We make order-picking equipment and sell it through dealers, who install and service it at the customer's site.
We need a driverless vehicle that carries a fixed shelf rack between picking stations in a warehouse, following a line on the floor.

1. Volume: 300 vehicles a year.
2. Load: 50 kg, spread evenly over four open levels. Each level takes a 600 by 400 mm carrier or our open-fronted bins, 465 by 285 by 195 mm. Lowest shelf at least 350 mm above the floor, highest at most 1350 mm, with at least 230 mm clear between shelves.
3. Size: at most 1000 mm long, 550 mm wide and 1550 mm high. It must turn round on a line down the middle of a 1.2 m aisle. Empty mass at most 55 kg.
4. Guidance: floor tape 25 to 50 mm wide, with 13.56 MHz markers on the line. Some halls have strong daylight.
5. Driving: 1 m/s. Fully loaded, it starts at 0.5 m/s² on a 3% ramp and crosses 2 mm floor joints. Floors are dry concrete with dips and humps of up to 10 mm along the route.
6. Safety: it stops for people and on contact, and within 0.6 m from 1 m/s once something is detected. Emergency stops can be reached from both ends. Safety functions to PL d.
7. Energy: 24 V, 8 hours of work per charge. At shift change one person has it working again within five minutes, without tools.
8. Breakdown: with a flat battery and a full load, one person can pull it clear without tools.
9. Operation: it shows its state and is started at the vehicle.
10. Service: a dealer's technician can replace a wheel, a motor or a circuit board on site with hand tools. The shelving comes off in one piece for transport, with no wiring to undo.

# The design

**What the load and the floor ask for**

I size on 100 kg all-up: 50 kg payload and 50 kg for vehicle and bins, against an estimate of 44 kg. Starting on the ramp takes 100 × 9.81 × (0.02 rolling + 0.03 slope) + 100 × 0.5 = 99 N, or 3.7 Nm at each 150 mm drive wheel. The other case that sizes wheels and rack is a brake stop with all four levels loaded.

**Turning, and keeping the drive wheels pressed down**

1. *Two drive wheels on one axle under the middle of the body, steered by speed difference.* The farthest bumper corner lies under 500 mm from the turning centre, so it turns within a 1.0 m circle. One steered wheel in front, with a fixed axle at the rear castors' place, would swing that corner at about 745 mm. On a line down the middle, that needs an aisle of 1.5 m, and this one has 1.2 m.

2. *Each drive wheel shares a rocker with the castor ahead of it; the rear castors swivel too, but sit on the chassis.* Springs lose. The loaded brake stop needs 160 N of grip, or 400 N on the tyres at a friction of 0.4, and the empty vehicle with bins weighs only 432 N. Such springs would nearly lift it off its castors. The rocker instead gives the wheels a share of whatever weight is there.
   - The pivot is 110 mm ahead of the axle and 140 mm behind the trailing castor's contact. With the load over mid-rack the drive wheels carry 981 × 246/400 × 140/250 = 338 N, and a little more because the drive units rest on them directly.
   - The pivot is level with the axle, so thrust at the floor presses the wheel down further. Braking does the opposite: a full brake stop takes 160 × 75/250 = 48 N off the two wheels.
   - The swing is 3.2° each way: 250 × tan 3.2° = 14 mm between wheel and castor. When a drive wheel alone rises or drops, the chassis tilts too, by 0.56/400 rad per mm on top of the rocker's 1/250. That leaves the wheel 0.0559 / 0.0054 = 10.3 mm. Rubber buffers end the swing.

3. *Castors 183 mm from the middle.* A swivelling castor sweeps 59 mm, which just stays inside the shell's skin.

**Drive and brakes**

4. *A 24 V, 100 W gearmotor per wheel, 20:1.* It gives 0.32 × 20 × 0.85 = 5.4 Nm rated against 3.7 needed. At 1 m/s the motor turns at 2550 of its 3000 rpm.

5. *The wheel runs on its own axle in two 6002 bearings.* In a brake stop each wheel carries about 230 N. On the gearbox shaft, that load would sit 60 mm outside the gearbox face. Here the outer bearing sees 230 × 25.5/18 = 326 N, and the gearbox shaft floats in a keyed socket and carries torque only.

6. *Spring-applied brakes of 0.3 Nm on the motors.* 2 × 0.3 × 20 / 0.075 = 160 N, or 1.6 m/s². That is 0.31 m from 1 m/s on the level and 0.38 m down the ramp. About 140 N stays on the rear castors. A latching knob in the tail opens both brakes by cable, with no battery needed.

**A rack that sways little and lifts off whole**

7. *End frames from one folded 2 mm aluminium blank each.* The X braces are cut in the sheet. A tube frame would need eight diagonals per end, cut and jigged. The uprights are folded into channels 35 mm deep with a 26 mm return, because nothing braces the rack along the travel.

8. *The uprights' feet are clamped to two 3 mm girders inside the rack base,* with four M6 screws each over 72 mm of height. The girders stand under the rack nuts, so a brake stop goes straight into the vehicle.

9. *Four M10 studs with cone tips on 420 by 366 mm.* The cones centre the rack before the emergency stops' connector mates. Four nuts, reached through plugged holes in the lowest tray, release it.

10. *Trays 616 by 470 mm at 260 mm pitch.* Between screw heads 606 mm remains for the 600 mm carrier.

**Seeing people, the line and the markers**

11. *A safety laser scanner behind the front window, scanning 121.5 mm above the floor, and a bumper with 40 mm of stroke below it.* The bumper slides on two 12 mm rods in ball bushes. Its switches watch steel flags that move away, so a lost flag also reads as a stop. With something near, the safety relay must hold the vehicle to 0.2 m/s, not the 0.3 m/s now set; from 0.2 m/s the brakes need 0.2²/(2 × 1.6) = 12.5 mm.

12. *Stops bypass the processors.* A safety relay watches scanner, bumper, emergency stops and a separate encoder on each motor. It drops two contactors in series and the brakes' supply.

13. *Five infrared pairs at 20 mm pitch in a black shroud.* A 25 mm tape anywhere within the row lies under the middle of at least one. The emitters are to be pulsed, so daylight cancels out unless it saturates the detectors. The marker reader stands on a plastic carrier under a window in the steel floor.

**Eight hours, then five minutes**

14. *An exchangeable 25.6 V, 30 Ah pack of 6.6 kg.* 768 Wh × 0.8 / 65 W = 9.5 h. Recharging a fixed pack with a shift's 520 Wh in five minutes would take over 6 kW. The drawer runs out 290 mm on telescopic slides, and the plug mates as it shuts.

**Making it at 300 a year**

- Chassis: laser-cut, bent and welded steel with 25 mm square tube, powder coated. The rocker pivots are reamed in line after welding, because welding moves them.
- Rack, drawer and electronics plate: bent aluminium, mostly joined with pressed-in nuts, whose screws need access from one side only.
- Shell: 3 mm ABS, vacuum formed over one tool, which asks for 3° of draft; its openings are routed.
- Arms milled, axles and housings turned, tyres moulded onto their hubs.
- Line shroud printed in nylon powder.
- Bought: gearmotors, castors, slides, ball bushes, scanner, relay, battery, connectors.

**Cables**

- The emergency stops' leads run down beside the right-hand uprights to the rack connector.
- Split grommets grip the motor leads where they pass the electronics plate.
- The panel's leads have service loops and unplug at its back.

**Assembly and service**

1. Weld, ream and coat the chassis; fit battery drawer, rear castors, switches and floor sensors.
2. Fit nose with bumper, then scanner, then the tested electronics plate.
3. Set in each drive unit from the side; add pivot pin, castor arm and castor.
4. Fit shell and panel, lower the rack and run on its nuts.

Service goes backwards: rack, panel, shell, then the unit concerned.

**Check against the brief**

1. Volume: the processes suit 300 a year; not costed.
2. Shelves: met, at 408 to 1189 mm, with 258 mm between them and 242 mm over the lips. Rack under 50 kg: to be tested. The carrier has only 3 mm each side, so the buyer must still tell us its tolerance.
3. Size: met at 905 by 496 by 1400 mm, 500 mm wide with bins, turning within 1.0 m. Mass: about 44 kg with two bins by estimate; to be weighed.
4. Guidance: tape of 25 to 50 mm lies under one to three pairs; to be tested in daylight, as is reading the markers from 25 mm above the floor.
5. Speed and ramp: met. A 2 mm joint takes about 129 N at the rear castors against 144 N rated thrust; to be tested. Humps and dips along the route: not shown for a single one, as 10.3 mm at the drive wheel against 10 leaves 0.3 mm for weld tolerance and tyre wear, which have to be worked out; where one follows another within the wheelbase, missed: a dip between two humps asks 20 mm. The rockers must swing 20 × 0.0054 = 0.108 rad, or 6.2°, each way, for which the arms need room; line shroud, bumper and the marker carrier's screws, only 14, 18 and 19 mm above the floor, must sit higher, by how much has to be worked out.
6. Stopping: 0.38 m on the ramp leaves 0.22 s for the reaction; to be tested. On contact: missed at sides and rear, where shell and rack need safety edges on the relay, within the 25 mm of width left on each side; at the front to be tested, and within the bumper's stroke only up to 0.2 m/s. Emergency stops at both ends: met, one on each end frame, 660 mm above the floor. PL d: devices are chosen for it; validation is outstanding.
7. Energy: met by calculation, 9.5 h on the level; with ramps to be tested. Exchange time to be tested.
8. Breakdown: the release is there; pulling force to be tested.
9. Display and start button: met, but the panel sits only about 220 mm above the floor; if the buyer, still to be asked, finds that too low, it must move up to the rack.
10. Service: met, though a wheel change means taking off rack and shell and lifting the drive unit first.

**Weak spots**

- A side pull of about 70 N at the top shelf tips the empty vehicle (432 N × 0.19 m / 1.2 m). Even ballasted to 55 kg it tips at 85 N, so each picking station needs a rail on both sides, just under the top shelf, that catches the leaning rack; its gap and strength have to be worked out.
- It drives forward only; nothing watches the sides and rear, even as the tail swings in a turn on the spot. The safety edges must cover that swing and give more than its overrun.
- Below the scanner's plane only the bumper protects, and only up to 0.2 m/s. At 0.3 m/s, about 9 mm or 30 ms would remain after the switch trips for relay and brake, and down a 3% ramp only 3 mm or 10 ms. With something near, the relay must therefore hold it to 0.2 m/s: the ramp then takes 15 mm and leaves 22 mm or 110 ms. At full speed people are the scanner's task: its plane, 121.5 mm up, also meets the 200 mm thick lying test body of ISO 3691-4. Lower things are hit at up to 1 m/s, so the line must be kept clear of them; whether the buyer can ensure that is an open question.
- By nominal sizes the rockers follow single humps along the route. On a twisted floor the stiff chassis shifts load to one diagonal. The grip left at the lighter drive wheel has to be worked out; if it is too little, the rear castors need a rocking cross beam.
- A brake stop swings the rack's top by an estimated 5 mm, still to be tested.

The model that follows has none of these five changes yet: swing, higher underside, edges, station rails and the 0.2 m/s limit. Each of them holds up the vehicle's release.

design.py (build123d, millimetres) builds the pieces and their assembly, and ends with product, the parts list, where each made piece names the folder of its shop programs. Its other words: bodies: what moves as one, the first standing still; joins: how the copies of a body hold; joints: a tree, each at 0 in the pose drawn; stops: copies that meet at the end of a range; couples: gears, screws, belts and cables; rolls: how it runs on the floor; springs: their two ends; cables: drawn only; order: each copy with the way it comes from, and how far; show: about six seconds of the product at work; along: threaded on before the wire is fixed; slings: cloth or cord fast to two bodies; carries: the load of its use; yearly: how many are made in a year; spec: the ratings, loads, sizes and flows of such a product; drives: what moves each axis; tools: tool points with their payload. Part 1 of 4:

FILE: design.py
"""Line-guided shelf carrier: a two-wheel drive vehicle under a fixed rack of four levels.

X points forward, Y left, Z up; the origin lies on the floor under the middle of the rack.
"""

import functools
from math import cos, dist, radians, sin, tan

from build123d import *


# ---- Stance
AXLE_X = 44  # drive axle, under the middle of the shell
CLEARANCE = 25
TRACK = 400
WHEEL_D, WHEEL_W = 150, 40
AXLE_Z = WHEEL_D / 2
CASTOR_X, CASTOR_Y = 270, 183  # from the axle and from the middle
CASTOR_H, CASTOR_D, CASTOR_TRAIL, CASTOR_HOLES = 100, 75, 20, 48

# ---- Holes for standard parts
CLEAR = {3: 3.4, 4: 4.5, 5: 5.5, 6: 6.6, 8: 9}
CLINCH = {3: 4.2, 4: 5.4, 6: 8.7}
RIVET_NUT_HOLE = 7
GROMMET_HOLE, SMALL_GROMMET_HOLE = 28, 12
SWITCH_HOLE, BUTTON_HOLE, LOCK_HOLE, BREAKER_HOLE = 22.3, 16.2, 16.4, 10.2

# ---- Shell
SHELL_L, SHELL_W, SHELL_TOP, SHELL_T = 688, 496, 250, 3
DRAFT = 3  # the walls lean in so that the shell leaves its tool
NOSE_Z, NOSE_SLOPE, TAIL_Z = 183, 30, 196
SHOULDER_R, EDGE_R = 20, 9
SILL_Z, SILL_STEP, SILL_SLOPE = 58, 2, 25  # the flanks stand back above a sill
SHELL_FRONT, SHELL_REAR = AXLE_X + SHELL_L / 2, AXLE_X - SHELL_L / 2
LEAN = tan(radians(DRAFT))
NOSE_X = SHELL_FRONT - (NOSE_Z - CLEARANCE) * LEAN
TAIL_X = SHELL_REAR + (TAIL_Z - CLEARANCE) * LEAN
WINDOW_W, WINDOW_Z = 136, (66, 137)
HATCH_OPENING_W, HATCH_OPENING_Z = 218, 166
ROD_SLOT_Y, ROD_SLOT, ROD_SLOT_Z = 102, 42, 60
SERVICE_Y, SERVICE_WINDOW = 172, (70, 110, 180)  # main switch on the left of the tail, brake release on the right
OPENING_R, OPENING_TILT = 5, 40  # the end walls are routed at this angle from upright, which bevels the openings' level edges
BOSS_OPENING, LEAD_OPENING = 28, 38
SHELL_SCREW_X, SHELL_SEAT = (-150, 10, 170), 17  # the screws' seats are faced to the wall's thickness
SWITCH_PEG, LOCK_PEG, PEG_D, PEG_L, PEG_HOLE = 16, 14, 4, 2, 4.5  # pegs that keep switch and lock from turning
COUPLING_AT = (-20, -115)  # where the stop circuit passes through the deck

# ---- Control panel on the slope
PANEL_W, PANEL_H, PANEL_T, PANEL_R, PANEL_UP = 196, 112, 3, 5, 70
PANEL_SCREWS = (180, 96)
PANEL_OPENING = (172, 80, 5)
SCREEN, SCREEN_R = (100, 60), 3
BUTTON_PITCH = 146
DISPLAY_T, DISPLAY_PLUG_AT, BUTTON_L, BUTTON_PLUG = 16, (-16, -20), 26, (9, 8, 8)
SERVICE_LOOP = 160  # the panel's leads swing out so far to the sides
SLOPE = Plane((NOSE_X - PANEL_UP * cos(radians(NOSE_SLOPE)), 0, NOSE_Z + PANEL_UP * sin(radians(NOSE_SLOPE))),
              x_dir=(0, 1, 0), z_dir=(sin(radians(NOSE_SLOPE)), 0, cos(radians(NOSE_SLOPE))))

# ---- Chassis
PAN_L, PAN_W, PAN_H, PAN_T = 414, 464, 30, 1.5
FLOOR_Z = CLEARANCE + PAN_T
WHEEL_SLOT, PAN_WINDOW, PAN_WINDOW_X = (136, 46), (104, 170), -88  # the window lies under the battery
MEMBER_X, MEMBER_T, MEMBER_FLANGE, DECK_Z = 200, 2, 26, 176  # outer faces of the cross members, from the axle
BRACKET_L, BRACKET_W, BRACKET_H, BRACKET_TIP, BRACKET_T = 106, 78, 72, 14, 2
TUBE, TUBE_WALL, TUBE_R = 25, 1.5, 2.5
RAIL_TOP = SHELL_TOP - SHELL_T - 1
POST_H = RAIL_TOP - TUBE - FLOOR_Z
POST_X = MEMBER_X - MEMBER_T - TUBE / 2
RAIL_ENDS = (-225, AXLE_X + MEMBER_X - MEMBER_T)
RACK_BOLTS = (420, 2 * CASTOR_Y)
BASE_Z = 255
BOSS_D, BOSS_SHANK, BOSS_SHANK_L = 18, 14, 10
BOSS_H, BOSS_HOLE = BASE_Z - RAIL_TOP, BOSS_SHANK + 0.25
STUD_D, STUD_L, STUD_HOLE, STUD_TIP, STUD_TIP_L = 10, 17, 11, 3, 10  # the studs centre the rack before its coupling meets
STUD_LAND, STUD_RELIEF, STUD_RELIEF_W = 1, 7.7, 2.5
STRAP_AT = (-140, 116)
SERVICE_X, SERVICE_H = AXLE_X - MEMBER_X - BRACKET_L - BRACKET_T, 84  # outer face of the plates on the rear castor brackets
SWITCH_Z, BREAKER_Z, BREAKER_PITCH = 132, 168, 34
SWITCH_BODY, BREAKER_BODY, RELEASE_BODY = (44, 44, 36), (30, 16, 34), (16, 16, 44)
RELEASE_TRAVEL, BOWDEN_Y, BOWDEN_D = 20, -158, 5
BOWDEN_SEAT_T, BOWDEN_HOLE = 3, 2  # the casing bears on the end wall of the release's body; only the wire goes on to the knob

# ---- Drive unit; distances along the axle count outward from the gearbox face
GEARBOX_Y, GEARBOX_D, GEARBOX_PILOT, GEARBOX_PCD, GEARBOX_SHAFT, GEARBOX_KEY, RATIO = 140, 62, 40, 52, 12, 4, 20
MOTOR_PLUGS = {"phases": (-78, 38), "brake": (-105, 30), "sensors": (-126.5, 26)}
ENCODER_PLUGS = 12
BRAKE_D, LEVER_AT, LEVER_L, LEVER_T, LEVER_PIN, LEVER_SWING = 48, -113, 70, 5, 3, 8  # the brakes' hand release
# Each drive wheel shares a rocker with the castor ahead of it, so the two wheels carry two fifths of the weight, empty or loaded.
ARM_L = 110  # the pivot lies ahead of the axle and level with it, so that thrust presses the wheel down
ARM_T, ARM_HUB_R, ARM_EYE_R, ARM_TAIL, ARM_TAIL_H, ARM_TAIL_DROP, ARM_SLOT = 25, 36, 18, 72, 14, 8, (52, 24)
ARM_Y, PIVOT_X = GEARBOX_Y + ARM_T / 2, AXLE_X + ARM_L
ARM_TAIL_TOP, ARM_SEAT = ARM_TAIL_H / 2 - ARM_TAIL_DROP, CASTOR_H - AXLE_Z
ARM_NOSE, ARM_NOSE_H, ARM_SCREWS, ARM_THREAD = 170, 28, (130, 158), 17  # the seat of the castor arm
ARM_SLOT_X, ARM_CHAMFER, ARM_SWING = 66, 0.5, 3.2
CASTOR_ARM_T, CASTOR_NECK, CASTOR_PAD, CASTOR_RELIEF = 15, (116, 208), 66, 36
ARM_WINDOW = (31, 32)  # in the front cross member, for the castor arm's neck
GUIDE_X, GUIDE_HOLE, GUIDE_BOLT_L = 55, 11.5, 80  # the guide bolt stands behind the axle; its buffers end the rocker's swing
CRADLE_T, CRADLE_TAIL, CRADLE_STRIP, CHEEK_ROOT, CHEEK_R = 3, 72, 36, 84, 14
CRADLE_W = 2 * (CASTOR_Y + TUBE / 2 + CRADLE_T - ARM_Y)  # its outer cheek lies on the front post
BUSH_FLANGE_T, SLEEVE_PLAY = 1, 0.8  # the end play takes up the scatter of the bent cheeks
SLEEVE_D, SLEEVE_COLLAR, SLEEVE_BORE, SLEEVE_PRESS = 20, 23, 14, 0.05
SLEEVE_L = CRADLE_W - 2 * CRADLE_T - 2 * BUSH_FLANGE_T - SLEEVE_PLAY
PIN_D, PIN_PLAY, PIN_CHAMFER, PIN_GROOVE, CLIP_T = 12, 0.04, 0.8, 9, 1.1
PIN_L = CRADLE_W + 9
BEARING_BORE, BEARING_D, BEARING_W, SPACER_D, SPACER_L = 15, 32, 9, 19, 9
BEARING_SEAT = BEARING_D + 0.02  # H7: the axle slides in with both bearings on it
BEARING_AT = (30, 30 + BEARING_W + SPACER_L)
CIRCLIP_AT, CIRCLIP_GROOVE, CIRCLIP_W = BEARING_AT[1] + BEARING_W, 33.7, 1.3
HOUSING_SPIGOT, HOUSING_FLANGE_D, HOUSING_FLANGE_T, HOUSING_NOSE, HOUSING_THROAT, HOUSING_END = 4, 64, 6, 41, 28, 62
PILOT_PLAY = 0.04
HUB_AT, HUB_D, HUB_RIM, HUB_HOLES, HUB_HOLE_D, HUB_HOLE_PCD = CIRCLIP_AT + SPACER_L, 138, 5, 6, 34, 82
WHEEL_AT = TRACK / 2 - WHEEL_W / 2 - GEARBOX_Y
HUB_WEB = WHEEL_AT + WHEEL_W - HUB_AT
AXLE_START, AXLE_HEAD, AXLE_SOCKET, AXLE_END = 4, 24, 20, WHEEL_AT + WHEEL_W - 0.5
AXLE_SEAT, AXLE_SLIP, AXLE_THREAD = BEARING_BORE + 0.01, BEARING_BORE - 0.03, 14
AXLE_DRILL, DRILL_POINT = 11.5, 118
AXLE_BORE, AXLE_RELIEF, AXLE_RELIEF_W, AXLE_RELIEF_AT = GEARBOX_SHAFT + 0.1, 16, 3, 19.5  # the gearbox shaft floats in its socket; the broach runs out in the relief
KEY_W, KEY_L, KEYWAY_DEPTH, HUB_KEYWAY = 5, 12, 3, 9.8  # DIN 6885
KEY_AT = HUB_AT + 6.5
TYRE_CROWN, TYRE_R = 0.8, 3

# ---- Bumper and nose
BUMPER_W, BUMPER_H, BUMPER_DEPTH, BUMPER_Z, BUMPER_TRAVEL = 484, 80, 45, 58, 40
FOAM_R, FOAM_END_R, FOAM_DRAFT = 30, 10, 2
BEAM, BEAM_WALL = (468, 50, 15), 2  # the box section inside the foam, whose ends bear 1.7 kN
BELLOWS, BELLOWS_FOLD, BELLOWS_FOLDS, BELLOWS_Z = (466, 36), 5, 3, 44
NOSE_L, NOSE_W, NOSE_T, NOSE_BACK, NOSE_FRONT, NOSE_SILL, NOSE_HORN_Y = 120, 238, 1.5, 136, 34, 18, 74
NOSE_AT, NOSE_Z_TOP = AXLE_X + MEMBER_X, FLOOR_Z + NOSE_T
GUSSET_Y, GUSSET_T, PRONG_L, PRONG_Z = 115, 2, 30, (33, 52)  # the gussets' prongs are the bumper's hard stop
NOSE_SCREWS = [(y, z) for y in (-100, 100) for z in (104, 152)]
BUSH, BUSH_AXIS, BUSH_SCREWS, BUSH_X = (36, 42, 28), 15, (26, 30.5), (342, 270)  # linear ball bushes in housings, size SC12UU
BUMPER_SEAT_X = NOSE_AT + NOSE_L
BUMPER_X = BUMPER_SEAT_X + PRONG_L + BUMPER_TRAVEL
ROD_Y, ROD_Z, ROD_D, ROD_L = 93, NOSE_Z_TOP + BUSH_AXIS, 12, BUMPER_X + BEAM[2] - BEAM_WALL - NOSE_AT
ROD_THREAD, ROD_HOLE = 12, 13
BEAM_HOLES = (ROD_D + 0.1, 6.2)  # each rod passes the beam's back wall and is screwed to its front wall
COLLAR_D, COLLAR_L = 22, 40
BUMPER_SPRING = {"wire": 1.2, "outer": 16, "active_coils": 16, "free_length": 98, "fitted_length": BUMPER_X - BUMPER_SEAT_X}
# The bumper switches look backward at flags on the collars, which leave them head on: they open within 2.5 of the stroke
SENSOR_GAP, SENSOR_SCREWS, SENSOR = 1.5, 22, (34, 14, 24)
FLAG_X, FLAG_T, FLAG_REACH, FLAG_LIFT, FLAG_PLAY = NOSE_AT - COLLAR_L, 2, 27, 1, 1.5
SENSOR_X, SENSOR_Y = FLAG_X + SENSOR_GAP + SENSOR[0] / 2, ROD_Y - COLLAR_D / 2 - FLAG_PLAY - SENSOR[1] / 2
SCANNER_X, SCANNER, SCANNER_SCREWS = 339, (80, 80, 95), (60, 60)
HOOD_T, HOOD_BACK, HOOD_W, HOOD_H, HOOD_LEGS, HOOD_LEG_H = 1.5, 44, 141, 101, (30, 104), 25
HOOD_Z = NOSE_Z_TOP + HOOD_LEG_H
SCANNER_Z, SCANNER_LEAD = HOOD_Z + HOOD_T, 14

# ---- Battery drawer
DRAWER_Z, DRAWER_W, DRAWER_SIDE, DRAWER_BACK, DRAWER_T = 30, 181, 44, 100, 2
FLARE, FLARE_ANGLE = 12, 30  # leads the pack in from above
SLIDE_L, SLIDE_T, SLIDE_H, SLIDE_Z, SLIDE_STAGE = 300, 12.7, 26.5, 58, 145  # telescopic slides, which run out in two stages
SLIDE_WEB, SLIDE_PEG = 5.2, (8, 1.5, 3)
OUTER_SCREWS, INNER_SCREWS = (12, 37, 258), (16, 281)  # from the slides' rear ends
GUIDE_REAR, GUIDE_L, GUIDE_SIDE, GUIDE_END, GUIDE_END_W, GUIDE_T = -295, 275, 46, 84, 160, 1.5
GUIDE_W = DRAWER_W + 2 * SLIDE_T + 2 * GUIDE_T
PACK = (240, 176, 120)  # eight prismatic cells of 140 x 21 x 100 side by side, with their protection board and fuse
PACK_GAP, PACK_PLAY = 27, 1
DRAWER_L = PACK_GAP + PACK[0] + PACK_PLAY + DRAWER_T
PACK_Z = DRAWER_Z + DRAWER_T
SOCKET_Z, SOCKET_SCREWS = 86, 56
CONTACT_D, CONTACT_PITCH, CONTACT_TAIL = 5, 16, (13.5, 16)
HATCH_W, HATCH_Z, HATCH_T = 213, (26, 162), 4
HATCH_HANDLE_Z = 66
STRAP_W, STRAP_RISER_W, STRAP_RISER = 144, 80, 18
LOCK_AT, LOCK_L, CAM_L, CAM_W, CAM_T, CAM_SQUARE = (-66, 112), 14, 45, 14, 3, 8
LOCK_FACE = Plane((GUIDE_REAR - HATCH_T, *LOCK_AT), x_dir=(0, -1, 0), z_dir=(-1, 0, 0))
KEEPER_T, KEEPER_L, KEEPER_Z, NOTCH_W, NOTCH_MOUTH = 2, 45, (50, 126), 5, 13

# ---- Electrics
PLATE_L, PLATE_W, PLATE_T, PLATE_LIP = 444, 274, 2, 15  # narrow enough for a drive unit to lift out beside it
PLATE_Z = DECK_Z + PLATE_T
PLATE_SCREWS = (2 * (MEMBER_X + 14), 232)
PLATE_GROMMETS = {"Battery grommet": (-14, 0), "Phase grommet": (21, 0), "Encoder grommet": (56, 0), "Sensor grommet": (105, 0), "Floor grommet": (200, 105)}
# The leads that each of them grips: x and y from its middle, and diameter
GRIPS = {"Battery grommet": [(0, 5, 3.6), (0, -5, 3.6)], "Phase grommet": [(0, 4, 5.5), (0, -4, 5.5)], "Encoder grommet": [(0, 4, 4.5), (0, -4, 4.5)],
         "Sensor grommet": [(-4, 5, 3.5), (-4, -5, 3.5), (4, 5, 4.5), (4, -5, 4.5)], "Floor grommet": [(4, -4, 4.5), (-4, 3, 4)]}
COUPLING, COUPLING_LEG_H, COUPLING_FLANGE_T, COUPLING_TAIL, COUPLING_REACH, COUPLING_HOOD_H = (24, 14), 60, 3, 10, 11, 24
COUPLING_Z, COUPLING_LEGS, COUPLING_SCREWS = PLATE_Z + COUPLING_LEG_H, 38, 48
DIN_X, DIN_Y, DIN_L, DIN_SCREWS = -105, 58, 140, 120
DIN_DEVICES = {"first contactor": 103, "second contactor": 66, "terminals": 21}
DIN_ENDS = (123.5, -7.5)
POLES = {"drive": 19.5, "logic": 6.5, "battery": -6.5, "minus": -19.5}  # of the terminal block, from its middle
SUPPLY_LEAD_X, SUPPLY_LEAD_PITCH = -34, 5  # the drivers' pairs of wires cross the plate ahead of the terminal block
RELAY, RELAY_RAIL_L, RELAY_RAIL_SCREWS = (99, 45, 117), 60, 44
RELAY_X, RELAY_Y, RELAY_Z = -46, -80, 211  # the safety relay lies on its side, its front and terminal screws toward the open tail
RELAY_BRACKET, RELAY_BRACKET_FOOT, RELAY_BRACKET_SCREWS = (50, 64), 26, (16, 32)
STANDOFF_H, BOARD_T, BOARD_R = 10, 1.6, 3
BOARD_Z = DECK_Z + STANDOFF_H
DRIVER, DRIVER_HOLES, DRIVER_X, DRIVER_Y = (100, 108), (90, 98), 62, 75
CONTROLLER, CONTROLLER_HOLES, CONTROLLER_X = (100, 140), (90, 130), 190
# Sockets on the boards: kind, x, y of the middle; their rows run across the vehicle.
# On the controller, the start button and the two 5 V leads each have a pin count of their own, so they fit no other socket.
DRIVER_SOCKETS = {"supply": ("Supply plug", -41, 22), "phases": ("Phase plug", -41, -10), "sensors": ("Eight way plug", 43, -18),
                  "brake": ("Two way plug", 43, 5), "bus": ("Four way plug", 43, 22), "safety": ("Two way plug", 43, 39.5)}
CONTROLLER_SOCKETS = {"left bus": ("Four way plug", -43, 50), "supply": ("Supply plug", -41, 24), "relay": ("Eight way plug", -43, -20),
                      "right bus": ("Four way plug", -43, -50), "line": ("Nine way plug", 0, 52), "reader": ("Five way plug", 20, 54),
                      "left bumper": ("Four way plug", 43, 51), "start": ("Three way plug", 43, 34), "scanner": ("Eight way plug", 43, 10),
                      "display": ("Four way plug", 43, -16), "lamp": ("Two way plug", 43, -33), "right bumper": ("Four way plug", 43, -51),
                      "reset": ("Four way plug", -43, 3)}
SIGNAL_WAYS = {"Two way plug": 2, "Three way plug": 3, "Four way plug": 4, "Five way plug": 5, "Eight way plug": 8, "Nine way plug": 9}  # JST XH
PLUG_H = {"Supply plug": 22, "Phase plug": 22, **dict.fromkeys(SIGNAL_WAYS, 10)}
LINE_X, LINE_BOARD, LINE_SCREWS, LINE_PAIRS, LINE_PITCH, LINE_PAIR_GAP = 215, (40, 128), 118, 5, 20, 8
LINE_SOCKET = (13, 25)
SHROUD_T, SHROUD_WALL, SHROUD_CELL, SHROUD_FOOT = 3, 2, 16, 14
SHROUD = (SHROUD_CELL + 2 * SHROUD_WALL, LINE_PAIRS * LINE_PITCH + SHROUD_WALL)
LINE_Z = FLOOR_Z + SHROUD_T
READER_AT, READER_SCREWS, READER_H, READER_FLANGE = (140, 0), 70, 12, 4.5
READER_WINDOW = (90, 106)  # the pan's steel stays 24 from the reader, which stands on a plastic carrier under it
CARRIER, CARRIER_T, CARRIER_SCREWS = (102, 136), 4, (84, 120)

# ---- Rack
RACK_L, RACK_TOP = 686, 1400
FRAME_FOOT, FRAME_FOOT_W, FRAME_TOP_W, FRAME_FLANGE, FRAME_T = 305, 420, 244, 35, 2
FRAME_RETURN = 26  # the uprights are channels; trays and base are screwed to their returns
BAYS = ((437, 606), (711, 863), (980, 1112), (1237, 1355))
STILE, BRACE, BAY_R = 35, 21, 3
LEVELS = [407 + 260 * k for k in range(4)]
TRAY_L, TRAY_W, TRAY_LIP, TRAY_T = RACK_L - 2 * FRAME_FLANGE, 470, 18, 1.5
TRAY_END, TRAY_SCREW_UP = 26, 15  # the end walls carry the trays' overhang
BASE_T, BASE_FLAT, BASE_CHAMFER, BASE_TOP, BASE_END_W, BASE_END_TOP = 2, 492, 30, 398, 350, 345
BASE_SCREWS = [(y, 330) for y in (-150, 150)]
TAB_FOOT, TAB_SCREW_Z = 296, [316 + 24 * k for k in range(4)]  # the skirts' tabs, screwed to the uprights
# Two girders inside the base hold the uprights' feet against braking and towing, and stand under the rack nuts
GIRDER_Y, GIRDER_T, GIRDER_END_FOOT, GIRDER_END_W, GIRDER_SOLE = 213, 3, 300, 36, (480, 45)
GIRDER_WINDOW, GIRDER_WINDOW_PITCH = (140, 66), 170
BASE_WINDOW, BASE_WINDOW_Y = (360, 240), 30
BASE_PLUG, BASE_PLUG_D = (-250, 331), 12
ACCESS_HOLE = 32  # in the bottom tray, over each rack nut
LABEL_CLIP, LABEL_CLIP_T, LABEL_CLIP_X = (26, 18), 1.5, 184  # on the second tray's right lip
TRAY_PLUG, TRAY_PLUG_D = (-210, 11), 6.5  # in its front wall
TRIM_L, TRIM_H, TRIM_W, TRIM_GRIP = 590, 20, 7, 13
HANDLE_L, HANDLE_PITCH, HANDLE_H, HANDLE_Z = 140, 120, 36, 903
STOP_BOX, STOP_Z, STOP_BASE, STOP_SCREWS, STOP_LOW, STOP_STROKE = (108, 76, 56), 660, 22, 80, 18, 4
STOP_LEAD_X, STOP_LEAD_Y, STOP_LEAD_D = 321, -148, 5
CLIP_Y, CLIP_Z = -100, 427  # on the lead's level and upright runs
BIN_L, BIN_W, BIN_H, BIN_T, BIN_X, BIN_BACK = 465, 285, 195, 2.5, -4, 215
BIN_NOSE, BIN_LIP, BIN_RIM = 38, 100, 20

SIDES = (1, -1)  # left and right, or front and rear
X, Y, Z = Vector(1, 0, 0), Vector(0, 1, 0), Vector(0, 0, 1)
ON_FLOOR = (Align.CENTER, Align.CENTER, Align.MIN)
HANGING = (Align.CENTER, Align.CENTER, Align.MAX)


def frame_half(z):
    """Half the width of an end frame at that height."""
    return (FRAME_FOOT_W + (FRAME_TOP_W - FRAME_FOOT_W) * (z - FRAME_FOOT) / (RACK_TOP - FRAME_FOOT)) / 2


def return_screws(*heights):
    """The screws in the middle of the uprights' returns at those heights, as y and z."""
    return [(s * round(frame_half(z) - FRAME_RETURN / 2), z) for z in heights for s in SIDES]


def corners(size):
    return [(a * size[0] / 2, b * size[1] / 2) for a in SIDES for b in SIDES]


def mirrored(half):
    """An outline from its right half."""
    return [*half, *[(-x, y) for x, y in reversed(half)]]


def bend(plane, start, end, t, angle=90):
    """Bends the sheet on that plane along its edge from start to end, at an inside radius of one thickness.

    The flange lies to the left of the edge and a positive angle folds it up. Its plane is returned:
    the origin in the middle of the bend's end, y leading away from the bend.
    """
    a, b = plane.from_local_coords(start), plane.from_local_coords(end)
    along, up = (b - a).normalized(), plane.z_dir
    reach = 2 * t if angle > 0 else -t
    centre = (a + b) / 2 + up * reach
    revolve(Face(Wire.make_polygon([a, b, b + up * t, a + up * t])), Axis(centre, along if angle > 0 else -along), abs(angle))
    turned = up * cos(radians(angle)) - up.cross(along) * sin(radians(angle))
    return Plane(centre - turned * reach, x_dir=along, z_dir=turned)


def lip(plane, length, height, r=2):
    """The sketch of a plain flange with rounded corners."""
    with BuildSketch(plane) as sketch:
        Rectangle(length, height, align=(Align.CENTER, Align.MIN))
        if r:
            fillet(sketch.vertices().group_by(Axis.Y)[-1], r)
    return sketch.sketch


def turned(profile):
    """The sketch of a round piece from its (diameter, z) corners."""
    with BuildSketch(Plane.XZ) as sketch:
        Polygon(*[(d / 2, z) for d, z in profile], align=None)
    return sketch.sketch


def ring(outer, bore, length, z=0):
    with BuildPart() as part:
        with BuildSketch(Plane.XY.offset(z)):
            Circle(outer / 2)
            Circle(bore / 2, mode=Mode.SUBTRACT)
        extrude(amount=length)
    return part.part


# ======== Shell and panel

def shell_hull(width, inset, foot):
    """A hull with plain flanks, so wide at the shell's lower edge."""
    below = 75
    with BuildPart() as hull:
        with BuildSketch(Plane.XZ) as side:
            Polygon((SHELL_REAR - below * LEAN, CLEARANCE - below), (SHELL_FRONT + below * LEAN, CLEARANCE - below), (NOSE_X, NOSE_Z),
                    (NOSE_X - (SHELL_TOP - NOSE_Z) / tan(radians(NOSE_SLOPE)), SHELL_TOP), (TAIL_X + SHELL_TOP - TAIL_Z, SHELL_TOP), (TAIL_X, TAIL_Z), align=None)
            fillet(side.vertices().filter_by(lambda v: v.Y > CLEARANCE), SHOULDER_R)
            if inset:
                offset(amount=-inset)
        extrude(amount=SHELL_W, both=True)
        with BuildSketch(Plane.YZ):
            half = width / 2 - inset / cos(radians(DRAFT))
            Polygon(*mirrored([(half - (z - CLEARANCE) * LEAN, z) for z in (foot, SHELL_TOP + below)]), align=None)
        extrude(amount=SHELL_L, both=True, mode=Mode.INTERSECT)
        flanks = hull.faces().filter_by(lambda face: abs(face.normal_at().Y) > 0.9)
        fillet([edge for face in flanks for edge in face.edges() if edge.center().Z > foot + 1], EDGE_R - inset)
    return hull.part


@functools.cache
def shell_body(inset=0, foot=CLEARANCE):
    """The shell as a solid, inset from its outer skin and ending at the height foot."""
    with BuildPart() as body:
        add(shell_hull(SHELL_W, inset, foot))
        with BuildSketch(Plane.YZ):
            edge, z = SHELL_W / 2 - (SILL_Z - CLEARANCE) * LEAN - inset, SILL_Z - inset * tan(radians(SILL_SLOPE / 2))
            ledge = [(edge - rise * tan(radians(SILL_SLOPE)), z + rise) for rise in (-10, 40)]
            Polygon(*mirrored([(SHELL_W, foot), (SHELL_W, z - 10), *ledge]), align=None)
        extrude(amount=SHELL_L, both=True, mode=Mode.INTERSECT)
        add(shell_hull(SHELL_W - 2 * SILL_STEP, inset, foot))
    return body.part


END_WALLS = {s: Plane((AXLE_X + s * SHELL_L / 2, 0, CLEARANCE), x_dir=s * Y, z_dir=Z.rotate(Axis.Y, s * OPENING_TILT)) for s in SIDES}
END_OPENINGS = {"scanner window": (1, 0, WINDOW_W, *WINDOW_Z),
                "left rod slot": (1, ROD_SLOT_Y, ROD_SLOT, 0, ROD_SLOT_Z), "right rod slot": (1, -ROD_SLOT_Y, ROD_SLOT, 0, ROD_SLOT_Z),
                "hatch opening": (-1, 0, HATCH_OPENING_W, 0, HATCH_OPENING_Z),
                "switch window": (-1, -SERVICE_Y, *SERVICE_WINDOW), "release window": (-1, SERVICE_Y, *SERVICE_WINDOW)}


def end_opening(y, width, low, high):
    """An opening in an end wall, as seen along the router's spindle."""
    squeeze = sin(radians(OPENING_TILT + DRAFT)) / cos(radians(DRAFT))
    with BuildSketch(mode=Mode.PRIVATE) as outline:
        with Locations((y, ((low + high) / 2 - CLEARANCE) * squeeze)):
            RectangleRounded(width, (high - low) * squeeze, OPENING_R)
    return outline.sketch


def make_shell():
    with BuildPart() as shell:
        add(shell_body())
        add(shell_body(SHELL_T, CLEARANCE - 15), mode=Mode.SUBTRACT)
        with BuildSketch(Plane.XY.offset(SHELL_TOP)):
            with Locations(*corners(RACK_BOLTS)):
                Circle(BOSS_OPENING / 2)
            with Locations(COUPLING_AT):
                Circle(LEAD_OPENING / 2)
            with Locations(*[(x, s * CASTOR_Y) for x in SHELL_SCREW_X for s in SIDES]):
                Circle(CLEAR[6] / 2)
        extrude(amount=5, both=True, mode=Mode.SUBTRACT)
        with BuildSketch(SLOPE):
            RectangleRounded(*PANEL_OPENING)
            with Locations(*corners(PANEL_SCREWS)):
                Circle(CLEAR[4] / 2)
        extrude(amount=5, both=True, mode=Mode.SUBTRACT)
        for s, *size in END_OPENINGS.values():
            extrude(END_WALLS[s] * end_opening(*size), SHELL_TOP / 2, both=True, mode=Mode.SUBTRACT)
    return shell.part


def make_front_panel():
    with BuildPart() as panel:
        with BuildSketch():
            RectangleRounded(PANEL_W, PANEL_H, PANEL_R)
            RectangleRounded(*SCREEN, SCREEN_R, mode=Mode.SUBTRACT)
            with GridLocations(BUTTON_PITCH, 0, 2, 1):
                Circle(BUTTON_HOLE / 2, mode=Mode.SUBTRACT)
            with Locations(*corners(PANEL_SCREWS)):
                Circle(CLEAR[4] / 2, mode=Mode.SUBTRACT)
        extrude(amount=PANEL_T)
    return panel.part


# ======== Welded chassis

def make_pan():
    t, edge = PAN_T, PAN_W / 2 - 2 * PAN_T
    with BuildPart() as pan:
        with BuildSketch():
            Rectangle(PAN_L, 2 * edge)
            with GridLocations(0, TRACK, 1, 2):
                RectangleRounded(*WHEEL_SLOT, 6, mode=Mode.SUBTRACT)
            with Locations((PAN_WINDOW_X - AXLE_X, 0)):
                RectangleRounded(*PAN_WINDOW, 12, mode=Mode.SUBTRACT)
            with Locations(*[(-GUIDE_X, s * ARM_Y) for s in SIDES]):
                Circle(10, mode=Mode.SUBTRACT)  # room for the guide bolts' heads
            with GridLocations(2 * POST_X, 2 * CASTOR_Y, 2, 2):
                Circle(2.5, mode=Mode.SUBTRACT)  # vents of the posts
            with Locations((LINE_X - AXLE_X, 0)):
                RectangleRounded(SHROUD[0] + 1, SHROUD[1] + 1, 1, mode=Mode.SUBTRACT)
                with GridLocations(0, LINE_SCREWS, 1, 2):
                    Circle(CLINCH[3] / 2, mode=Mode.SUBTRACT)
            with Locations((READER_AT[0] - AXLE_X, READER_AT[1])):
                RectangleRounded(*READER_WINDOW, 8, mode=Mode.SUBTRACT)
                with Locations(*corners(CARRIER_SCREWS)):
                    Circle(CLINCH[4] / 2, mode=Mode.SUBTRACT)
            with Locations(*[(SENSOR_X - AXLE_X, s * SENSOR_Y) for s in SIDES]), GridLocations(SENSOR_SCREWS, 0, 2, 1):
                Circle(CLEAR[3] / 2, mode=Mode.SUBTRACT)
            with Locations((STRAP_AT[0] - AXLE_X, STRAP_AT[1])):
                Circle(CLINCH[6] / 2, mode=Mode.SUBTRACT)
        extrude(amount=t)
        for s in SIDES:
            wall = bend(Plane.XY, (-s * PAN_L / 2, s * edge), (s * PAN_L / 2, s * edge), t)
            extrude(lip(wall, PAN_L, PAN_H - 2 * t, 4), t)
    return pan.part


def cross_member(front):
    """A bulkhead, x across the vehicle and y up from the pan, with a top flange that points outward."""
    t, half, height = MEMBER_T, PAN_W / 2 - PAN_T, DECK_Z - FLOOR_Z - 2 * MEMBER_T
    with BuildPart() as member:
        with BuildSketch():
            Polygon(*mirrored([(half - 4, 0), (half, 4), (half, PAN_H), (half - 8, height)]), align=None)
            with Locations((0, -FLOOR_Z)):
                if front:
                    with Locations(*NOSE_SCREWS):
                        Circle(CLINCH[6] / 2, mode=Mode.SUBTRACT)
                    with Locations(*[(s * (ROD_Y + (COLLAR_D / 2 - FLAG_REACH) / 2), 0) for s in SIDES]):
                        RectangleRounded(FLAG_REACH + COLLAR_D / 2 + 2 * FLAG_PLAY, 2 * (ROD_Z + COLLAR_D / 2 + FLAG_PLAY), 2, mode=Mode.SUBTRACT)
                    with Locations(*[(s * ARM_Y, CASTOR_H + CASTOR_ARM_T / 2) for s in SIDES]):
                        RectangleRounded(*ARM_WINDOW, 3, mode=Mode.SUBTRACT)
                    with Locations((0, 108)):
                        RectangleRounded(120, 88, 20, mode=Mode.SUBTRACT)
                else:
                    RectangleRounded(GUIDE_W, 2 * (PACK_Z + PACK[2] + 7), 4, mode=Mode.SUBTRACT)
                    with Locations((-BOWDEN_Y, SWITCH_Z)):
                        Circle(SMALL_GROMMET_HOLE / 2, mode=Mode.SUBTRACT)
        extrude(amount=t)
        top = bend(Plane.XY, (8 - half, height), (half - 8, height), t)
        extrude(lip(top, 2 * half - 16, MEMBER_FLANGE - 2 * t, 4), t)
        with Locations(*[top * Pos(s * PLATE_SCREWS[1] / 2, PLATE_SCREWS[0] / 2 - MEMBER_X - t) for s in SIDES]):
            Hole(CLINCH[4] / 2, 2 * t)
    return member.part


def make_front_cross_member():
    return cross_member(True)


def make_rear_cross_member():
    return cross_member(False)


def make_castor_bracket():
    t, edge = BRACKET_T, BRACKET_W / 2 - 2 * BRACKET_T
    with BuildPart() as bracket:
        with BuildSketch():
            Rectangle(BRACKET_L, 2 * edge, align=(Align.MIN, Align.CENTER))
            with Locations((CASTOR_X - MEMBER_X, 0)):
                Circle(18, mode=Mode.SUBTRACT)
                with GridLocations(CASTOR_HOLES, CASTOR_HOLES, 2, 2):
                    Circle(CLINCH[6] / 2, mode=Mode.SUBTRACT)
        extrude(amount=t)
        for s in SIDES:
            ends = [(0, s * edge), (BRACKET_L, s * edge)][::s]
            with BuildSketch(bend(Plane.XY, *ends, t)):
                root = -s * BRACKET_L / 2
                Polygon((root, 0), (-root, 0), (-root, BRACKET_TIP - 2 * t), (root + s * 14, BRACKET_H - 2 * t), (root, BRACKET_H - 2 * t), align=None)
            extrude(amount=t)
    return bracket.part


def service_plate(holes):
    """Welded to the tip of a rear castor bracket; the holes are x, height above the floor and diameter."""
    with BuildPart() as plate:
        with BuildSketch() as outline:
            Rectangle(BRACKET_W, SERVICE_H, align=(Align.CENTER, Align.MIN))
            fillet(outline.vertices().group_by(Axis.Y)[-1], 6)
            for x, z, d in holes:
                with Locations((x, z - CASTOR_H)):
                    Circle(d / 2, mode=Mode.SUBTRACT)
        extrude(amount=BRACKET_T)
    return plate.part


def make_switch_plate():
    return service_plate([(0, SWITCH_Z, SWITCH_HOLE), (-SWITCH_PEG, SWITCH_Z, PEG_HOLE), *[(s * BREAKER_PITCH / 2, BREAKER_Z, BREAKER_HOLE) for s in SIDES]])


def make_release_plate():
    return service_plate([(0, SWITCH_Z, BUTTON_HOLE)])


def square_tube(plane):
    with BuildSketch(plane) as section:
        RectangleRounded(TUBE, TUBE, TUBE_R)
        RectangleRounded(TUBE - 2 * TUBE_WALL, TUBE - 2 * TUBE_WALL, TUBE_R - TUBE_WALL, mode=Mode.SUBTRACT)
    return section.sketch


def make_post():
    with BuildPart() as post:
        extrude(square_tube(Plane.XY), POST_H)
    return post.part


def make_rail():
    with BuildPart() as rail:
        extrude(square_tube(Plane.YZ.offset(RAIL_ENDS[0])), RAIL_ENDS[1] - RAIL_ENDS[0])
        with BuildSketch(Plane.XY.offset(TUBE / 2)):
            with GridLocations(RACK_BOLTS[0], 0, 2, 1):
                Circle(BOSS_HOLE / 2)
            with Locations(*[(x, 0) for x in SHELL_SCREW_X]):
                Circle(RIVET_NUT_HOLE / 2)
        extrude(amount=-2 * TUBE_WALL, mode=Mode.SUBTRACT)
    return rail.part


BOSS_OUTSIDE = [(BOSS_SHANK - 1, -BOSS_SHANK_L), (BOSS_SHANK, 0.5 - BOSS_SHANK_L), (BOSS_SHANK, 0), (BOSS_D, 0), (BOSS_D, BOSS_H),
                (STUD_D, BOSS_H), (STUD_D, BOSS_H + STUD_L), (STUD_TIP, BOSS_H + STUD_L + STUD_TIP_L)]
STUD_THREAD = (BOSS_H + STUD_LAND + STUD_RELIEF_W, BOSS_H + STUD_L)


def make_rack_boss():
    with BuildPart() as boss:
        revolve(turned([(0, -BOSS_SHANK_L), *BOSS_OUTSIDE, (0, BOSS_OUTSIDE[-1][1])]), Axis.Z)  # stud M10
        add(ring(STUD_D + 1, STUD_RELIEF, STUD_RELIEF_W, BOSS_H + STUD_LAND), mode=Mode.SUBTRACT)
    return boss.part


def make_battery_guide():
    t, edge, end = GUIDE_T, GUIDE_W / 2 - 2 * GUIDE_T, GUIDE_L - 2 * GUIDE_T
    under = FLOOR_Z + 2 * t
    with BuildPart() as guide:
        with BuildSketch():
            with Locations((end / 2, 0)):
                Rectangle(end, 2 * edge)
                RectangleRounded(end - 40, 2 * edge - 28, 12, mode=Mode.SUBTRACT)
        extrude(amount=t)
        for s in SIDES:
            wall = bend(Plane.XY, *[(0, s * edge), (end, s * edge)][::s], t)
            extrude(lip(wall, end, GUIDE_SIDE - 2 * t, 4), t)
            with Locations(*[wall * Pos(s * (x - end / 2), SLIDE_Z - under) for x in OUTER_SCREWS]):
                Hole(CLEAR[4] / 2, 2 * t)
        with BuildSketch(bend(Plane.XY, (end, GUIDE_END_W / 2), (end, -GUIDE_END_W / 2), t)):
            Polygon(*mirrored([(GUIDE_END_W / 2, 0), (GUIDE_END_W / 2, 12), (40, GUIDE_END - 2 * t)]), align=None)
            with Locations((0, SOCKET_Z - under)):
                RectangleRounded(41, 23, 1, mode=Mode.SUBTRACT)
                with GridLocations(SOCKET_SCREWS, 0, 2, 1):
                    Circle(CLEAR[4] / 2, mode=Mode.SUBTRACT)
        extrude(amount=t)
    return guide.part


# ======== Drive unit

def make_cradle():
    """Welded to pan, front post and cross member; x leads from the axle forward to the pivot."""
    t, edge, pivot = CRADLE_T, CRADLE_W / 2 - 2 * CRADLE_T, AXLE_Z - FLOOR_Z - 2 * CRADLE_T
    wall, top = MEMBER_X - MEMBER_T, pivot + CHEEK_R
    tip = wall - TUBE - t
    middle = (CHEEK_ROOT + tip) / 2
    with BuildPart() as cradle:
        with BuildSketch() as sole:
            half = [(-CRADLE_TAIL, CRADLE_STRIP / 2), (CHEEK_ROOT - 10, CRADLE_STRIP / 2), (CHEEK_ROOT, edge), (tip, edge)]
            Polygon(*half, *[(x, -y) for x, y in reversed(half)], align=None)
            fillet(sole.vertices().group_by(Axis.X)[0], 5)
            with Locations((-GUIDE_X, 0)):
                Circle(8.4 / 2, mode=Mode.SUBTRACT)
            with Locations((middle, 0)):
                RectangleRounded(tip - CHEEK_ROOT - 32, 2 * edge - 32, 8, mode=Mode.SUBTRACT)
        extrude(amount=t)
        outline = [(CHEEK_ROOT, 0), (tip, 0), (tip + 4 * t, 4 * t), (wall, 4 * t), (wall, top), (ARM_L - CHEEK_R, top)]
        for s in SIDES:
            with BuildSketch(bend(Plane.XY, *[(CHEEK_ROOT, s * edge), (tip, s * edge)][::s], t)) as cheek:
                Polygon(*[(s * (x - middle), y) for x, y in outline][::s], align=None)
                fillet(cheek.vertices().group_by(Axis.Y)[-1].sort_by(Axis.X)[::s][0], 10)
                with Locations((s * (ARM_L - middle), pivot)):
                    Circle(PIN_D / 2, mode=Mode.SUBTRACT)  # reamed in line
            extrude(amount=t)
    return cradle.part


def arm_outline():
    """x leads from the axle forward to the pivot, y up."""
    slant = (ARM_HUB_R - ARM_EYE_R) / ARM_L
    drop = (1 - slant**2) ** 0.5
    flank = [(ARM_HUB_R * slant, -ARM_HUB_R * drop), (ARM_L + ARM_EYE_R * slant, -ARM_EYE_R * drop)]
    with BuildSketch() as outline:
        Circle(ARM_HUB_R)
        Polygon(*flank, (ARM_NOSE, ARM_SEAT - ARM_NOSE_H), (ARM_NOSE, ARM_SEAT), (0, ARM_SEAT), align=None)
        with Locations((0, -ARM_TAIL_DROP)):
            Rectangle(ARM_TAIL, ARM_TAIL_H, align=(Align.MAX, Align.CENTER))
        fillet(outline.vertices().filter_by(lambda v: -GUIDE_X < v.X < 0 and abs(abs(v.Y + ARM_TAIL_DROP) - ARM_TAIL_H / 2) < 0.01), 8.5)
        fillet(outline.vertices().filter_by(lambda v: v.X < ARM_HUB_R and abs(v.Y - ARM_SEAT) < 0.01), 8.5)
        ends = outline.vertices().group_by(Axis.X)
        fillet(ends[0] + ends[-1], 3)
    return outline.sketch


def make_arm():
    with BuildPart() as arm:
        extrude(arm_outline(), ARM_T)
        with BuildSketch():
            Circle(GEARBOX_PILOT / 2)
            with PolarLocations(GEARBOX_PCD / 2, 4, 45):
                Circle(CLEAR[5] / 2)
            with Locations((ARM_L, 0)):
                Circle(SLEEVE_D / 2)
            with Locations((ARM_SLOT_X, 0)):
                SlotOverall(*ARM_SLOT)
        extrude(amount=ARM_T, mode=Mode.SUBTRACT)
        chamfer(arm.edges().filter_by(GeomType.CIRCLE).filter_by(lambda e: e.is_closed and e.radius > 9), ARM_CHAMFER)
        with Locations(Plane((-GUIDE_X, ARM_TAIL_TOP, ARM_T / 2), z_dir=Y)):
            Hole(GUIDE_HOLE / 2, ARM_TAIL_H)
        with Locations(*[Plane((x, ARM_SEAT, ARM_T / 2), z_dir=Y) for x in ARM_SCREWS]):
            Hole(4, ARM_THREAD)  # tapped M8
    return arm.part


CASTOR_TAPS = [(CASTOR_X + x, CASTOR_Y - ARM_Y + y) for x, y in corners((CASTOR_HOLES, CASTOR_HOLES))]


def make_castor_arm():
    """The rocker's front half, turned over for the right side; x leads forward from the axle, y outward from the arm."""
    (root, neck), half, pad, y = CASTOR_NECK, ARM_T / 2, CASTOR_PAD / 2, CASTOR_Y - ARM_Y
    with BuildPart() as arm:
        with BuildSketch() as outline:
            Polygon((root, -half), (CASTOR_X - pad, -half), (CASTOR_X + pad, y - pad), (CASTOR_X + pad, y + pad), (CASTOR_X - pad, y + pad), (neck, half), (root, half), align=None)
            fillet(outline.vertices(), 8)
            with Locations((CASTOR_X, y)):
                Circle(CASTOR_RELIEF / 2, mode=Mode.SUBTRACT)
            with Locations(*[(x, 0) for x in ARM_SCREWS]):
                Circle(CLEAR[8] / 2, mode=Mode.SUBTRACT)
            with Locations(*CASTOR_TAPS):
                Circle(3, mode=Mode.SUBTRACT)  # tapped M6
        extrude(amount=CASTOR_ARM_T)
    return arm.part


SLEEVE_OUTSIDE = [(SLEEVE_COLLAR - 1, -SLEEVE_L / 2), (SLEEVE_COLLAR, 0.5 - SLEEVE_L / 2), (SLEEVE_COLLAR, -ARM_T / 2), (SLEEVE_D + SLEEVE_PRESS, -ARM_T / 2),
                  (SLEEVE_D + SLEEVE_PRESS, ARM_T / 2), (SLEEVE_D - 0.4, ARM_T / 2 + 1), (SLEEVE_D - 0.4, SLEEVE_L / 2 - 0.5), (SLEEVE_D - 1.4, SLEEVE_L / 2)]


def make_pivot_sleeve():
    with BuildPart() as sleeve:
        revolve(turned([*SLEEVE_OUTSIDE, (SLEEVE_BORE, SLEEVE_L / 2), (SLEEVE_BORE, -SLEEVE_L / 2)]), Axis.Z)
        chamfer(sleeve.edges().filter_by(GeomType.CIRCLE).group_by(SortBy.RADIUS)[0], 0.5)
    return sleeve.part


PIN_GROOVE_AT, PIN_GROOVE_W = CRADLE_W / 2 + 0.3, CLIP_T + 0.05


def make_pivot_pin():
    with BuildPart() as pin:
        Cylinder((PIN_D - PIN_PLAY) / 2, PIN_L)
        chamfer(pin.edges().filter_by(GeomType.CIRCLE), PIN_CHAMFER)
        for z in (PIN_GROOVE_AT, -PIN_GROOVE_AT - PIN_GROOVE_W):
            add(ring(PIN_D + 1, PIN_GROOVE, PIN_GROOVE_W, z), mode=Mode.SUBTRACT)  # DIN 6799
    return pin.part


HOUSING_START, HOUSING_FACE = ARM_T - HOUSING_SPIGOT, ARM_T + HOUSING_FLANGE_T
HOUSING_OUTSIDE = [(GEARBOX_PILOT - PILOT_PLAY - 1, HOUSING_START), (GEARBOX_PILOT - PILOT_PLAY, HOUSING_START + 0.5), (GEARBOX_PILOT - PILOT_PLAY, ARM_T),
                   (HOUSING_FLANGE_D, ARM_T), (HOUSING_FLANGE_D, HOUSING_FACE), (HOUSING_NOSE, HOUSING_FACE), (HOUSING_NOSE, HOUSING_END - 0.5), (HOUSING_NOSE - 1, HOUSING_END)]
HOUSING_INSIDE = [(BEARING_SEAT + 1.6, HOUSING_END), (BEARING_SEAT, HOUSING_END - 0.8), (BEARING_SEAT, BEARING_AT[0]),
                  (HOUSING_THROAT, BEARING_AT[0]), (HOUSING_THROAT, HOUSING_START)]


def make_bearing_housing():
    with BuildPart() as housing:
        revolve(turned(HOUSING_OUTSIDE + HOUSING_INSIDE), Axis.Z)  # seat 32 H7 for two bearings 6002
        add(ring(CIRCLIP_GROOVE, HOUSING_THROAT, CIRCLIP_W, CIRCLIP_AT), mode=Mode.SUBTRACT)  # DIN 472
        with PolarLocations(GEARBOX_PCD / 2, 4, 45):
            Hole(CLEAR[5] / 2, HOUSING_END)
    return housing.part


AXLE_OUTSIDE = [(AXLE_HEAD - 1, AXLE_START), (AXLE_HEAD, AXLE_START + 0.5), (AXLE_HEAD, BEARING_AT[0] - 2), (SPACER_D, BEARING_AT[0] - 2), (SPACER_D, BEARING_AT[0]),
                (AXLE_SEAT, BEARING_AT[0]), (AXLE_SEAT, CIRCLIP_AT), (AXLE_SLIP, CIRCLIP_AT + 1), (AXLE_SLIP, AXLE_END - 0.5), (AXLE_SLIP - 1, AXLE_END)]
AXLE_KEYWAY = GEARBOX_SHAFT / 2 + 1.8


def make_axle():
    with BuildPart() as axle:
        revolve(turned([(0, AXLE_START), *AXLE_OUTSIDE, (0, AXLE_END)]), Axis.Z)  # bearing seats 15 k6
        with Locations((0, 0, AXLE_START)):
            Cylinder(AXLE_BORE / 2, AXLE_SOCKET, align=ON_FLOOR, mode=Mode.SUBTRACT)
            Cone(AXLE_BORE / 2 + 0.5, AXLE_BORE / 2, 0.5, align=ON_FLOOR, mode=Mode.SUBTRACT)
            Box(AXLE_KEYWAY, GEARBOX_KEY, AXLE_RELIEF_AT - AXLE_START, align=(Align.MIN, Align.CENTER, Align.MIN), mode=Mode.SUBTRACT)
        with Locations((0, 0, AXLE_START + AXLE_SOCKET)):
            Cone(AXLE_DRILL / 2, 0, AXLE_DRILL / 2 / tan(radians(DRILL_POINT / 2)), align=ON_FLOOR, mode=Mode.SUBTRACT)
        add(ring(AXLE_RELIEF, GEARBOX_SHAFT, AXLE_RELIEF_W, AXLE_RELIEF_AT), mode=Mode.SUBTRACT)
        with Locations((0, 0, AXLE_END)):
            Hole(3, AXLE_THREAD)  # tapped M6
        with BuildSketch(Plane((BEARING_BORE / 2 - KEYWAY_DEPTH, 0, KEY_AT), x_dir=Z, z_dir=X)):
            SlotOverall(KEY_L, KEY_W)
        extrude(amount=KEY_W, mode=Mode.SUBTRACT)
    return axle.part


SPACER_BORE, SPACER_CHAMFER = BEARING_BORE + 0.2, 0.3


def make_axle_spacer():
    with BuildPart() as spacer:
        add(ring(SPACER_D, SPACER_BORE, SPACER_L))
        chamfer(spacer.edges().filter_by(GeomType.CIRCLE), SPACER_CHAMFER)
    return spacer.part

HUB_INSIDE = [(HUB_D - 2 * HUB_RIM + 1, 0), (HUB_D - 2 * HUB_RIM, 0.5), (HUB_D - 2 * HUB_RIM, WHEEL_W - HUB_WEB), (BEARING_BORE + 1, WHEEL_W - HUB_WEB),
              (BEARING_BORE, WHEEL_W - HUB_WEB + 0.5), (BEARING_BORE, WHEEL_W)]


def make_wheel_hub():
    with BuildPart() as hub:
        revolve(turned([*HUB_INSIDE, (HUB_D, WHEEL_W), (HUB_D, 0)]), Axis.Z)  # bore 15 H7
        with BuildSketch():
            with PolarLocations(HUB_HOLE_PCD / 2, HUB_HOLES):
                Circle(HUB_HOLE_D / 2)
            Rectangle(HUB_KEYWAY, KEY_W, align=(Align.MIN, Align.CENTER))
        extrude(amount=WHEEL_W, mode=Mode.SUBTRACT)
    return hub.part


def make_tyre():
    bore, shoulder = HUB_D / 2, WHEEL_D / 2 - TYRE_CROWN
    with BuildPart() as tyre:
        with BuildSketch(Plane.XZ) as section:
            with BuildLine():
                Polyline((shoulder, 0), (bore, 0), (bore, WHEEL_W), (shoulder, WHEEL_W))
                ThreePointArc((shoulder, WHEEL_W), (WHEEL_D / 2, WHEEL_W / 2), (shoulder, 0))
            make_face()
            fillet(section.vertices().group_by(Axis.X)[-1], TYRE_R)
        revolve(axis=Axis.Z)
    return tyre.part


# ======== Bumper and nose

def make_nose():
    t, half, near, far, under = NOSE_T, NOSE_W / 2, 2 * NOSE_T, NOSE_L - 2 * NOSE_T, FLOOR_Z + 2 * NOSE_T

    def wall(plane, outer, height, holes):
        """Two horns on a low sill; the rods pass through the horns."""
        with BuildSketch(plane) as outline:
            Polygon(*mirrored([(outer, 0), (outer, height - 2 * t), (NOSE_HORN_Y, height - 2 * t), (NOSE_HORN_Y, NOSE_SILL - 2 * t)]), align=None)
            fillet(outline.vertices().filter_by(lambda v: v.Y > 0.1), 3)
            for y, z, d in [(s * ROD_Y, ROD_Z, ROD_HOLE) for s in SIDES] + holes:
                with Locations((y, z - under)):
                    Circle(d / 2, mode=Mode.SUBTRACT)
        return outline.sketch

    with BuildPart() as nose:
        with BuildSketch():
            with Locations((NOSE_L / 2, 0)):
                Rectangle(far - near, NOSE_W)
                RectangleRounded(NOSE_L - 36, 84, 12, mode=Mode.SUBTRACT)
            with Locations((SCANNER_X - NOSE_AT, 0)), GridLocations(*HOOD_LEGS, 2, 2):
                Circle(CLEAR[4] / 2, mode=Mode.SUBTRACT)
            with Locations(*[(x - NOSE_AT, s * ROD_Y) for x in BUSH_X for s in SIDES]), GridLocations(*BUSH_SCREWS, 2, 2):
                Circle(CLEAR[5] / 2, mode=Mode.SUBTRACT)
        extrude(amount=t)
        extrude(wall(bend(Plane.XY, (near, -half), (near, half), t), half, NOSE_BACK, [(y, z, CLEAR[6]) for y, z in NOSE_SCREWS]), t)
        extrude(wall(bend(Plane.XY, (far, GUSSET_Y), (far, -GUSSET_Y), t), GUSSET_Y, NOSE_FRONT, []), t)
    return nose.part


def make_nose_gusset():
    """Welded to the nose's floor and to both of its walls; x forward, y up."""
    length, back, front = NOSE_L - NOSE_T, NOSE_BACK - NOSE_T - 3, NOSE_FRONT - NOSE_T
    low, high = (z - NOSE_Z_TOP for z in PRONG_Z)
    with BuildPart() as gusset:
        with BuildSketch() as outline:
            Polygon((2, 0), (length, 0), (length + low, low), (length + PRONG_L, low), (length + PRONG_L, high), (length + PRONG_L / 2, high),
                    (12, back), (0, back), (0, 2), align=None)
            Polygon((18, front - 8), (length - 14, front - 8), (18, back - 30), align=None, mode=Mode.SUBTRACT)
            fillet(outline.faces()[0].inner_wires()[0].vertices(), 8)
        extrude(amount=GUSSET_T)
    return gusset.part


def make_bumper_rod():
    with BuildPart() as rod:
        Cylinder(ROD_D / 2, ROD_L, align=HANGING)  # 12 h6
        chamfer(rod.edges().filter_by(GeomType.CIRCLE), 0.5)
        with Locations((0, 0, 0), (0, 0, -ROD_L)):
            Cylinder(3, 2 * ROD_THREAD, mode=Mode.SUBTRACT)  # tapped M6
    return rod.part


def make_bumper_spring():
    return ring(BUMPER_SPRING["outer"], BUMPER_SPRING["outer"] - 2 * BUMPER_SPRING["wire"], BUMPER_SPRING["fitted_length"])


def make_bumper_beam():
    """x across the vehicle, y up, z forward."""
    length, height, depth = BEAM
    with BuildPart() as beam:
        with BuildSketch(Plane.YZ), Locations((0, depth / 2)):
            Rectangle(height, depth)
            Rectangle(height - 2 * BEAM_WALL, depth - 2 * BEAM_WALL, mode=Mode.SUBTRACT)
        extrude(amount=length / 2, both=True)
        for z, d in zip((0, depth), BEAM_HOLES):
            with Locations((0, ROD_Z - BUMPER_Z, z)), GridLocations(2 * ROD_Y, 0, 2, 1):
                Cylinder(d / 2, 2 * BEAM_WALL, mode=Mode.SUBTRACT)
    return beam.part


def make_bumper_flag():
    """x leads from the rod toward the middle of the vehicle. Its foot runs just over the pan, so it can't turn away."""
    with BuildPart() as flag:
        with BuildSketch() as outline:
            with Locations((-COLLAR_D / 2, COLLAR_D / 2)):
                Rectangle(FLAG_REACH + COLLAR_D / 2, ROD_Z + COLLAR_D / 2 - FLOOR_Z - FLAG_LIFT, align=(Align.MIN, Align.MAX))
            fillet(outline.vertices(), 2)
            Circle(CLEAR[6] / 2, mode=Mode.SUBTRACT)
        extrude(amount=FLAG_T)
    return flag.part


def make_bumper_foam():
    taper = BUMPER_DEPTH * tan(radians(FOAM_DRAFT))
    with BuildPart() as foam:
        with BuildSketch(Plane.YZ) as section:
            Polygon(*mirrored([(BUMPER_H / 2, 0), (BUMPER_H / 2 - taper, BUMPER_DEPTH)]), align=None)
            fillet(section.vertices().group_by(Axis.Y)[-1], FOAM_R)
        extrude(amount=BUMPER_W, both=True)
        with BuildSketch(Plane.XZ):
            Polygon(*mirrored([(BUMPER_W / 2, 0), (BUMPER_W / 2 - 2 * taper, 2 * BUMPER_DEPTH)]), align=None)
        extrude(amount=BUMPER_H, both=True, mode=Mode.INTERSECT)
        fillet(foam.edges().filter_by(lambda e: abs(e.center().X) > BUMPER_W / 4 and e.center().Z > 1), FOAM_END_R)
        with BuildSketch():  # bed of the beam
            RectangleRounded(BEAM[0] + 3, BEAM[1] + 2, 2)
        extrude(amount=BEAM[2], taper=FOAM_DRAFT, mode=Mode.SUBTRACT)
        with Locations((0, ROD_Z - BUMPER_Z, BEAM[2])), GridLocations(2 * ROD_Y, 0, 2, 1):
            Cone(7, 6.5, 5, align=ON_FLOOR, mode=Mode.SUBTRACT)  # room for the rod screws' heads
    return foam.part


def make_scanner_hood():
    """A box that opens toward the shell's window; x across the vehicle, y up, z forward."""
    t, edge, low, high = HOOD_T, HOOD_W / 2 - 2 * HOOD_T, 2 * HOOD_T, HOOD_H - 2 * HOOD_T
    floor_l = SHELL_FRONT - SHELL_T - 1 - (SCANNER_Z - CLEARANCE) * LEAN - (SCANNER_X - HOOD_BACK) - 2 * t
    roof_l = floor_l - HOOD_H * LEAN
    with BuildPart() as hood:
        with BuildSketch() as back:
            Polygon(*mirrored([(edge, low), (edge, high)]), align=None)
            chamfer(back.vertices(), 2)
            with Locations((0, t + SCANNER_LEAD)):
                Circle(SMALL_GROMMET_HOLE / 2, mode=Mode.SUBTRACT)
        extrude(amount=t)
        extrude(lip(bend(Plane.XY, (2 - edge, high), (edge - 2, high), t), 2 * edge - 4, roof_l), t)
        floor = bend(Plane.XY, (edge - 2, low), (2 - edge, low), t)
        extrude(lip(floor, 2 * edge - 4, floor_l), t)
        with Locations(floor * Pos(0, HOOD_BACK - 2 * t)):
            with Locations(*corners(SCANNER_SCREWS), *corners(HOOD_LEGS[::-1])):
                Hole(CLEAR[4] / 2, 2 * t)
        for s in SIDES:
            side = bend(Plane.XY, *[(s * edge, high - 2), (s * edge, low + 2)][::s], t)
            extrude(lip(side, high - low - 4, roof_l), t)
    return hood.part


def make_line_shroud():
    with BuildPart() as shroud:
        with BuildSketch():
            RectangleRounded(*LINE_BOARD, BOARD_R)
            with GridLocations(0, LINE_SCREWS, 1, 2):
                Circle(CLEAR[3] / 2, mode=Mode.SUBTRACT)
            with Locations(LINE_SOCKET):
                RectangleRounded(4, 24, 1, mode=Mode.SUBTRACT)  # room for the socket's pins
        extrude(amount=SHROUD_T)
        with BuildSketch():
            RectangleRounded(*SHROUD, 1)
        extrude(amount=SHROUD_FOOT - FLOOR_Z)
        with GridLocations(0, LINE_PITCH, 1, LINE_PAIRS):
            Box(SHROUD_CELL, LINE_PITCH - SHROUD_WALL, 40, mode=Mode.SUBTRACT)
    return shroud.part


def make_reader_carrier():
    with BuildPart() as carrier:
        with BuildSketch():
            RectangleRounded(*CARRIER, 8)
            with Locations(*corners(CARRIER_SCREWS), *[(0, s * READER_SCREWS / 2) for s in SIDES]):
                Circle(CLEAR[4] / 2, mode=Mode.SUBTRACT)
        extrude(amount=CARRIER_T)
    return carrier.part
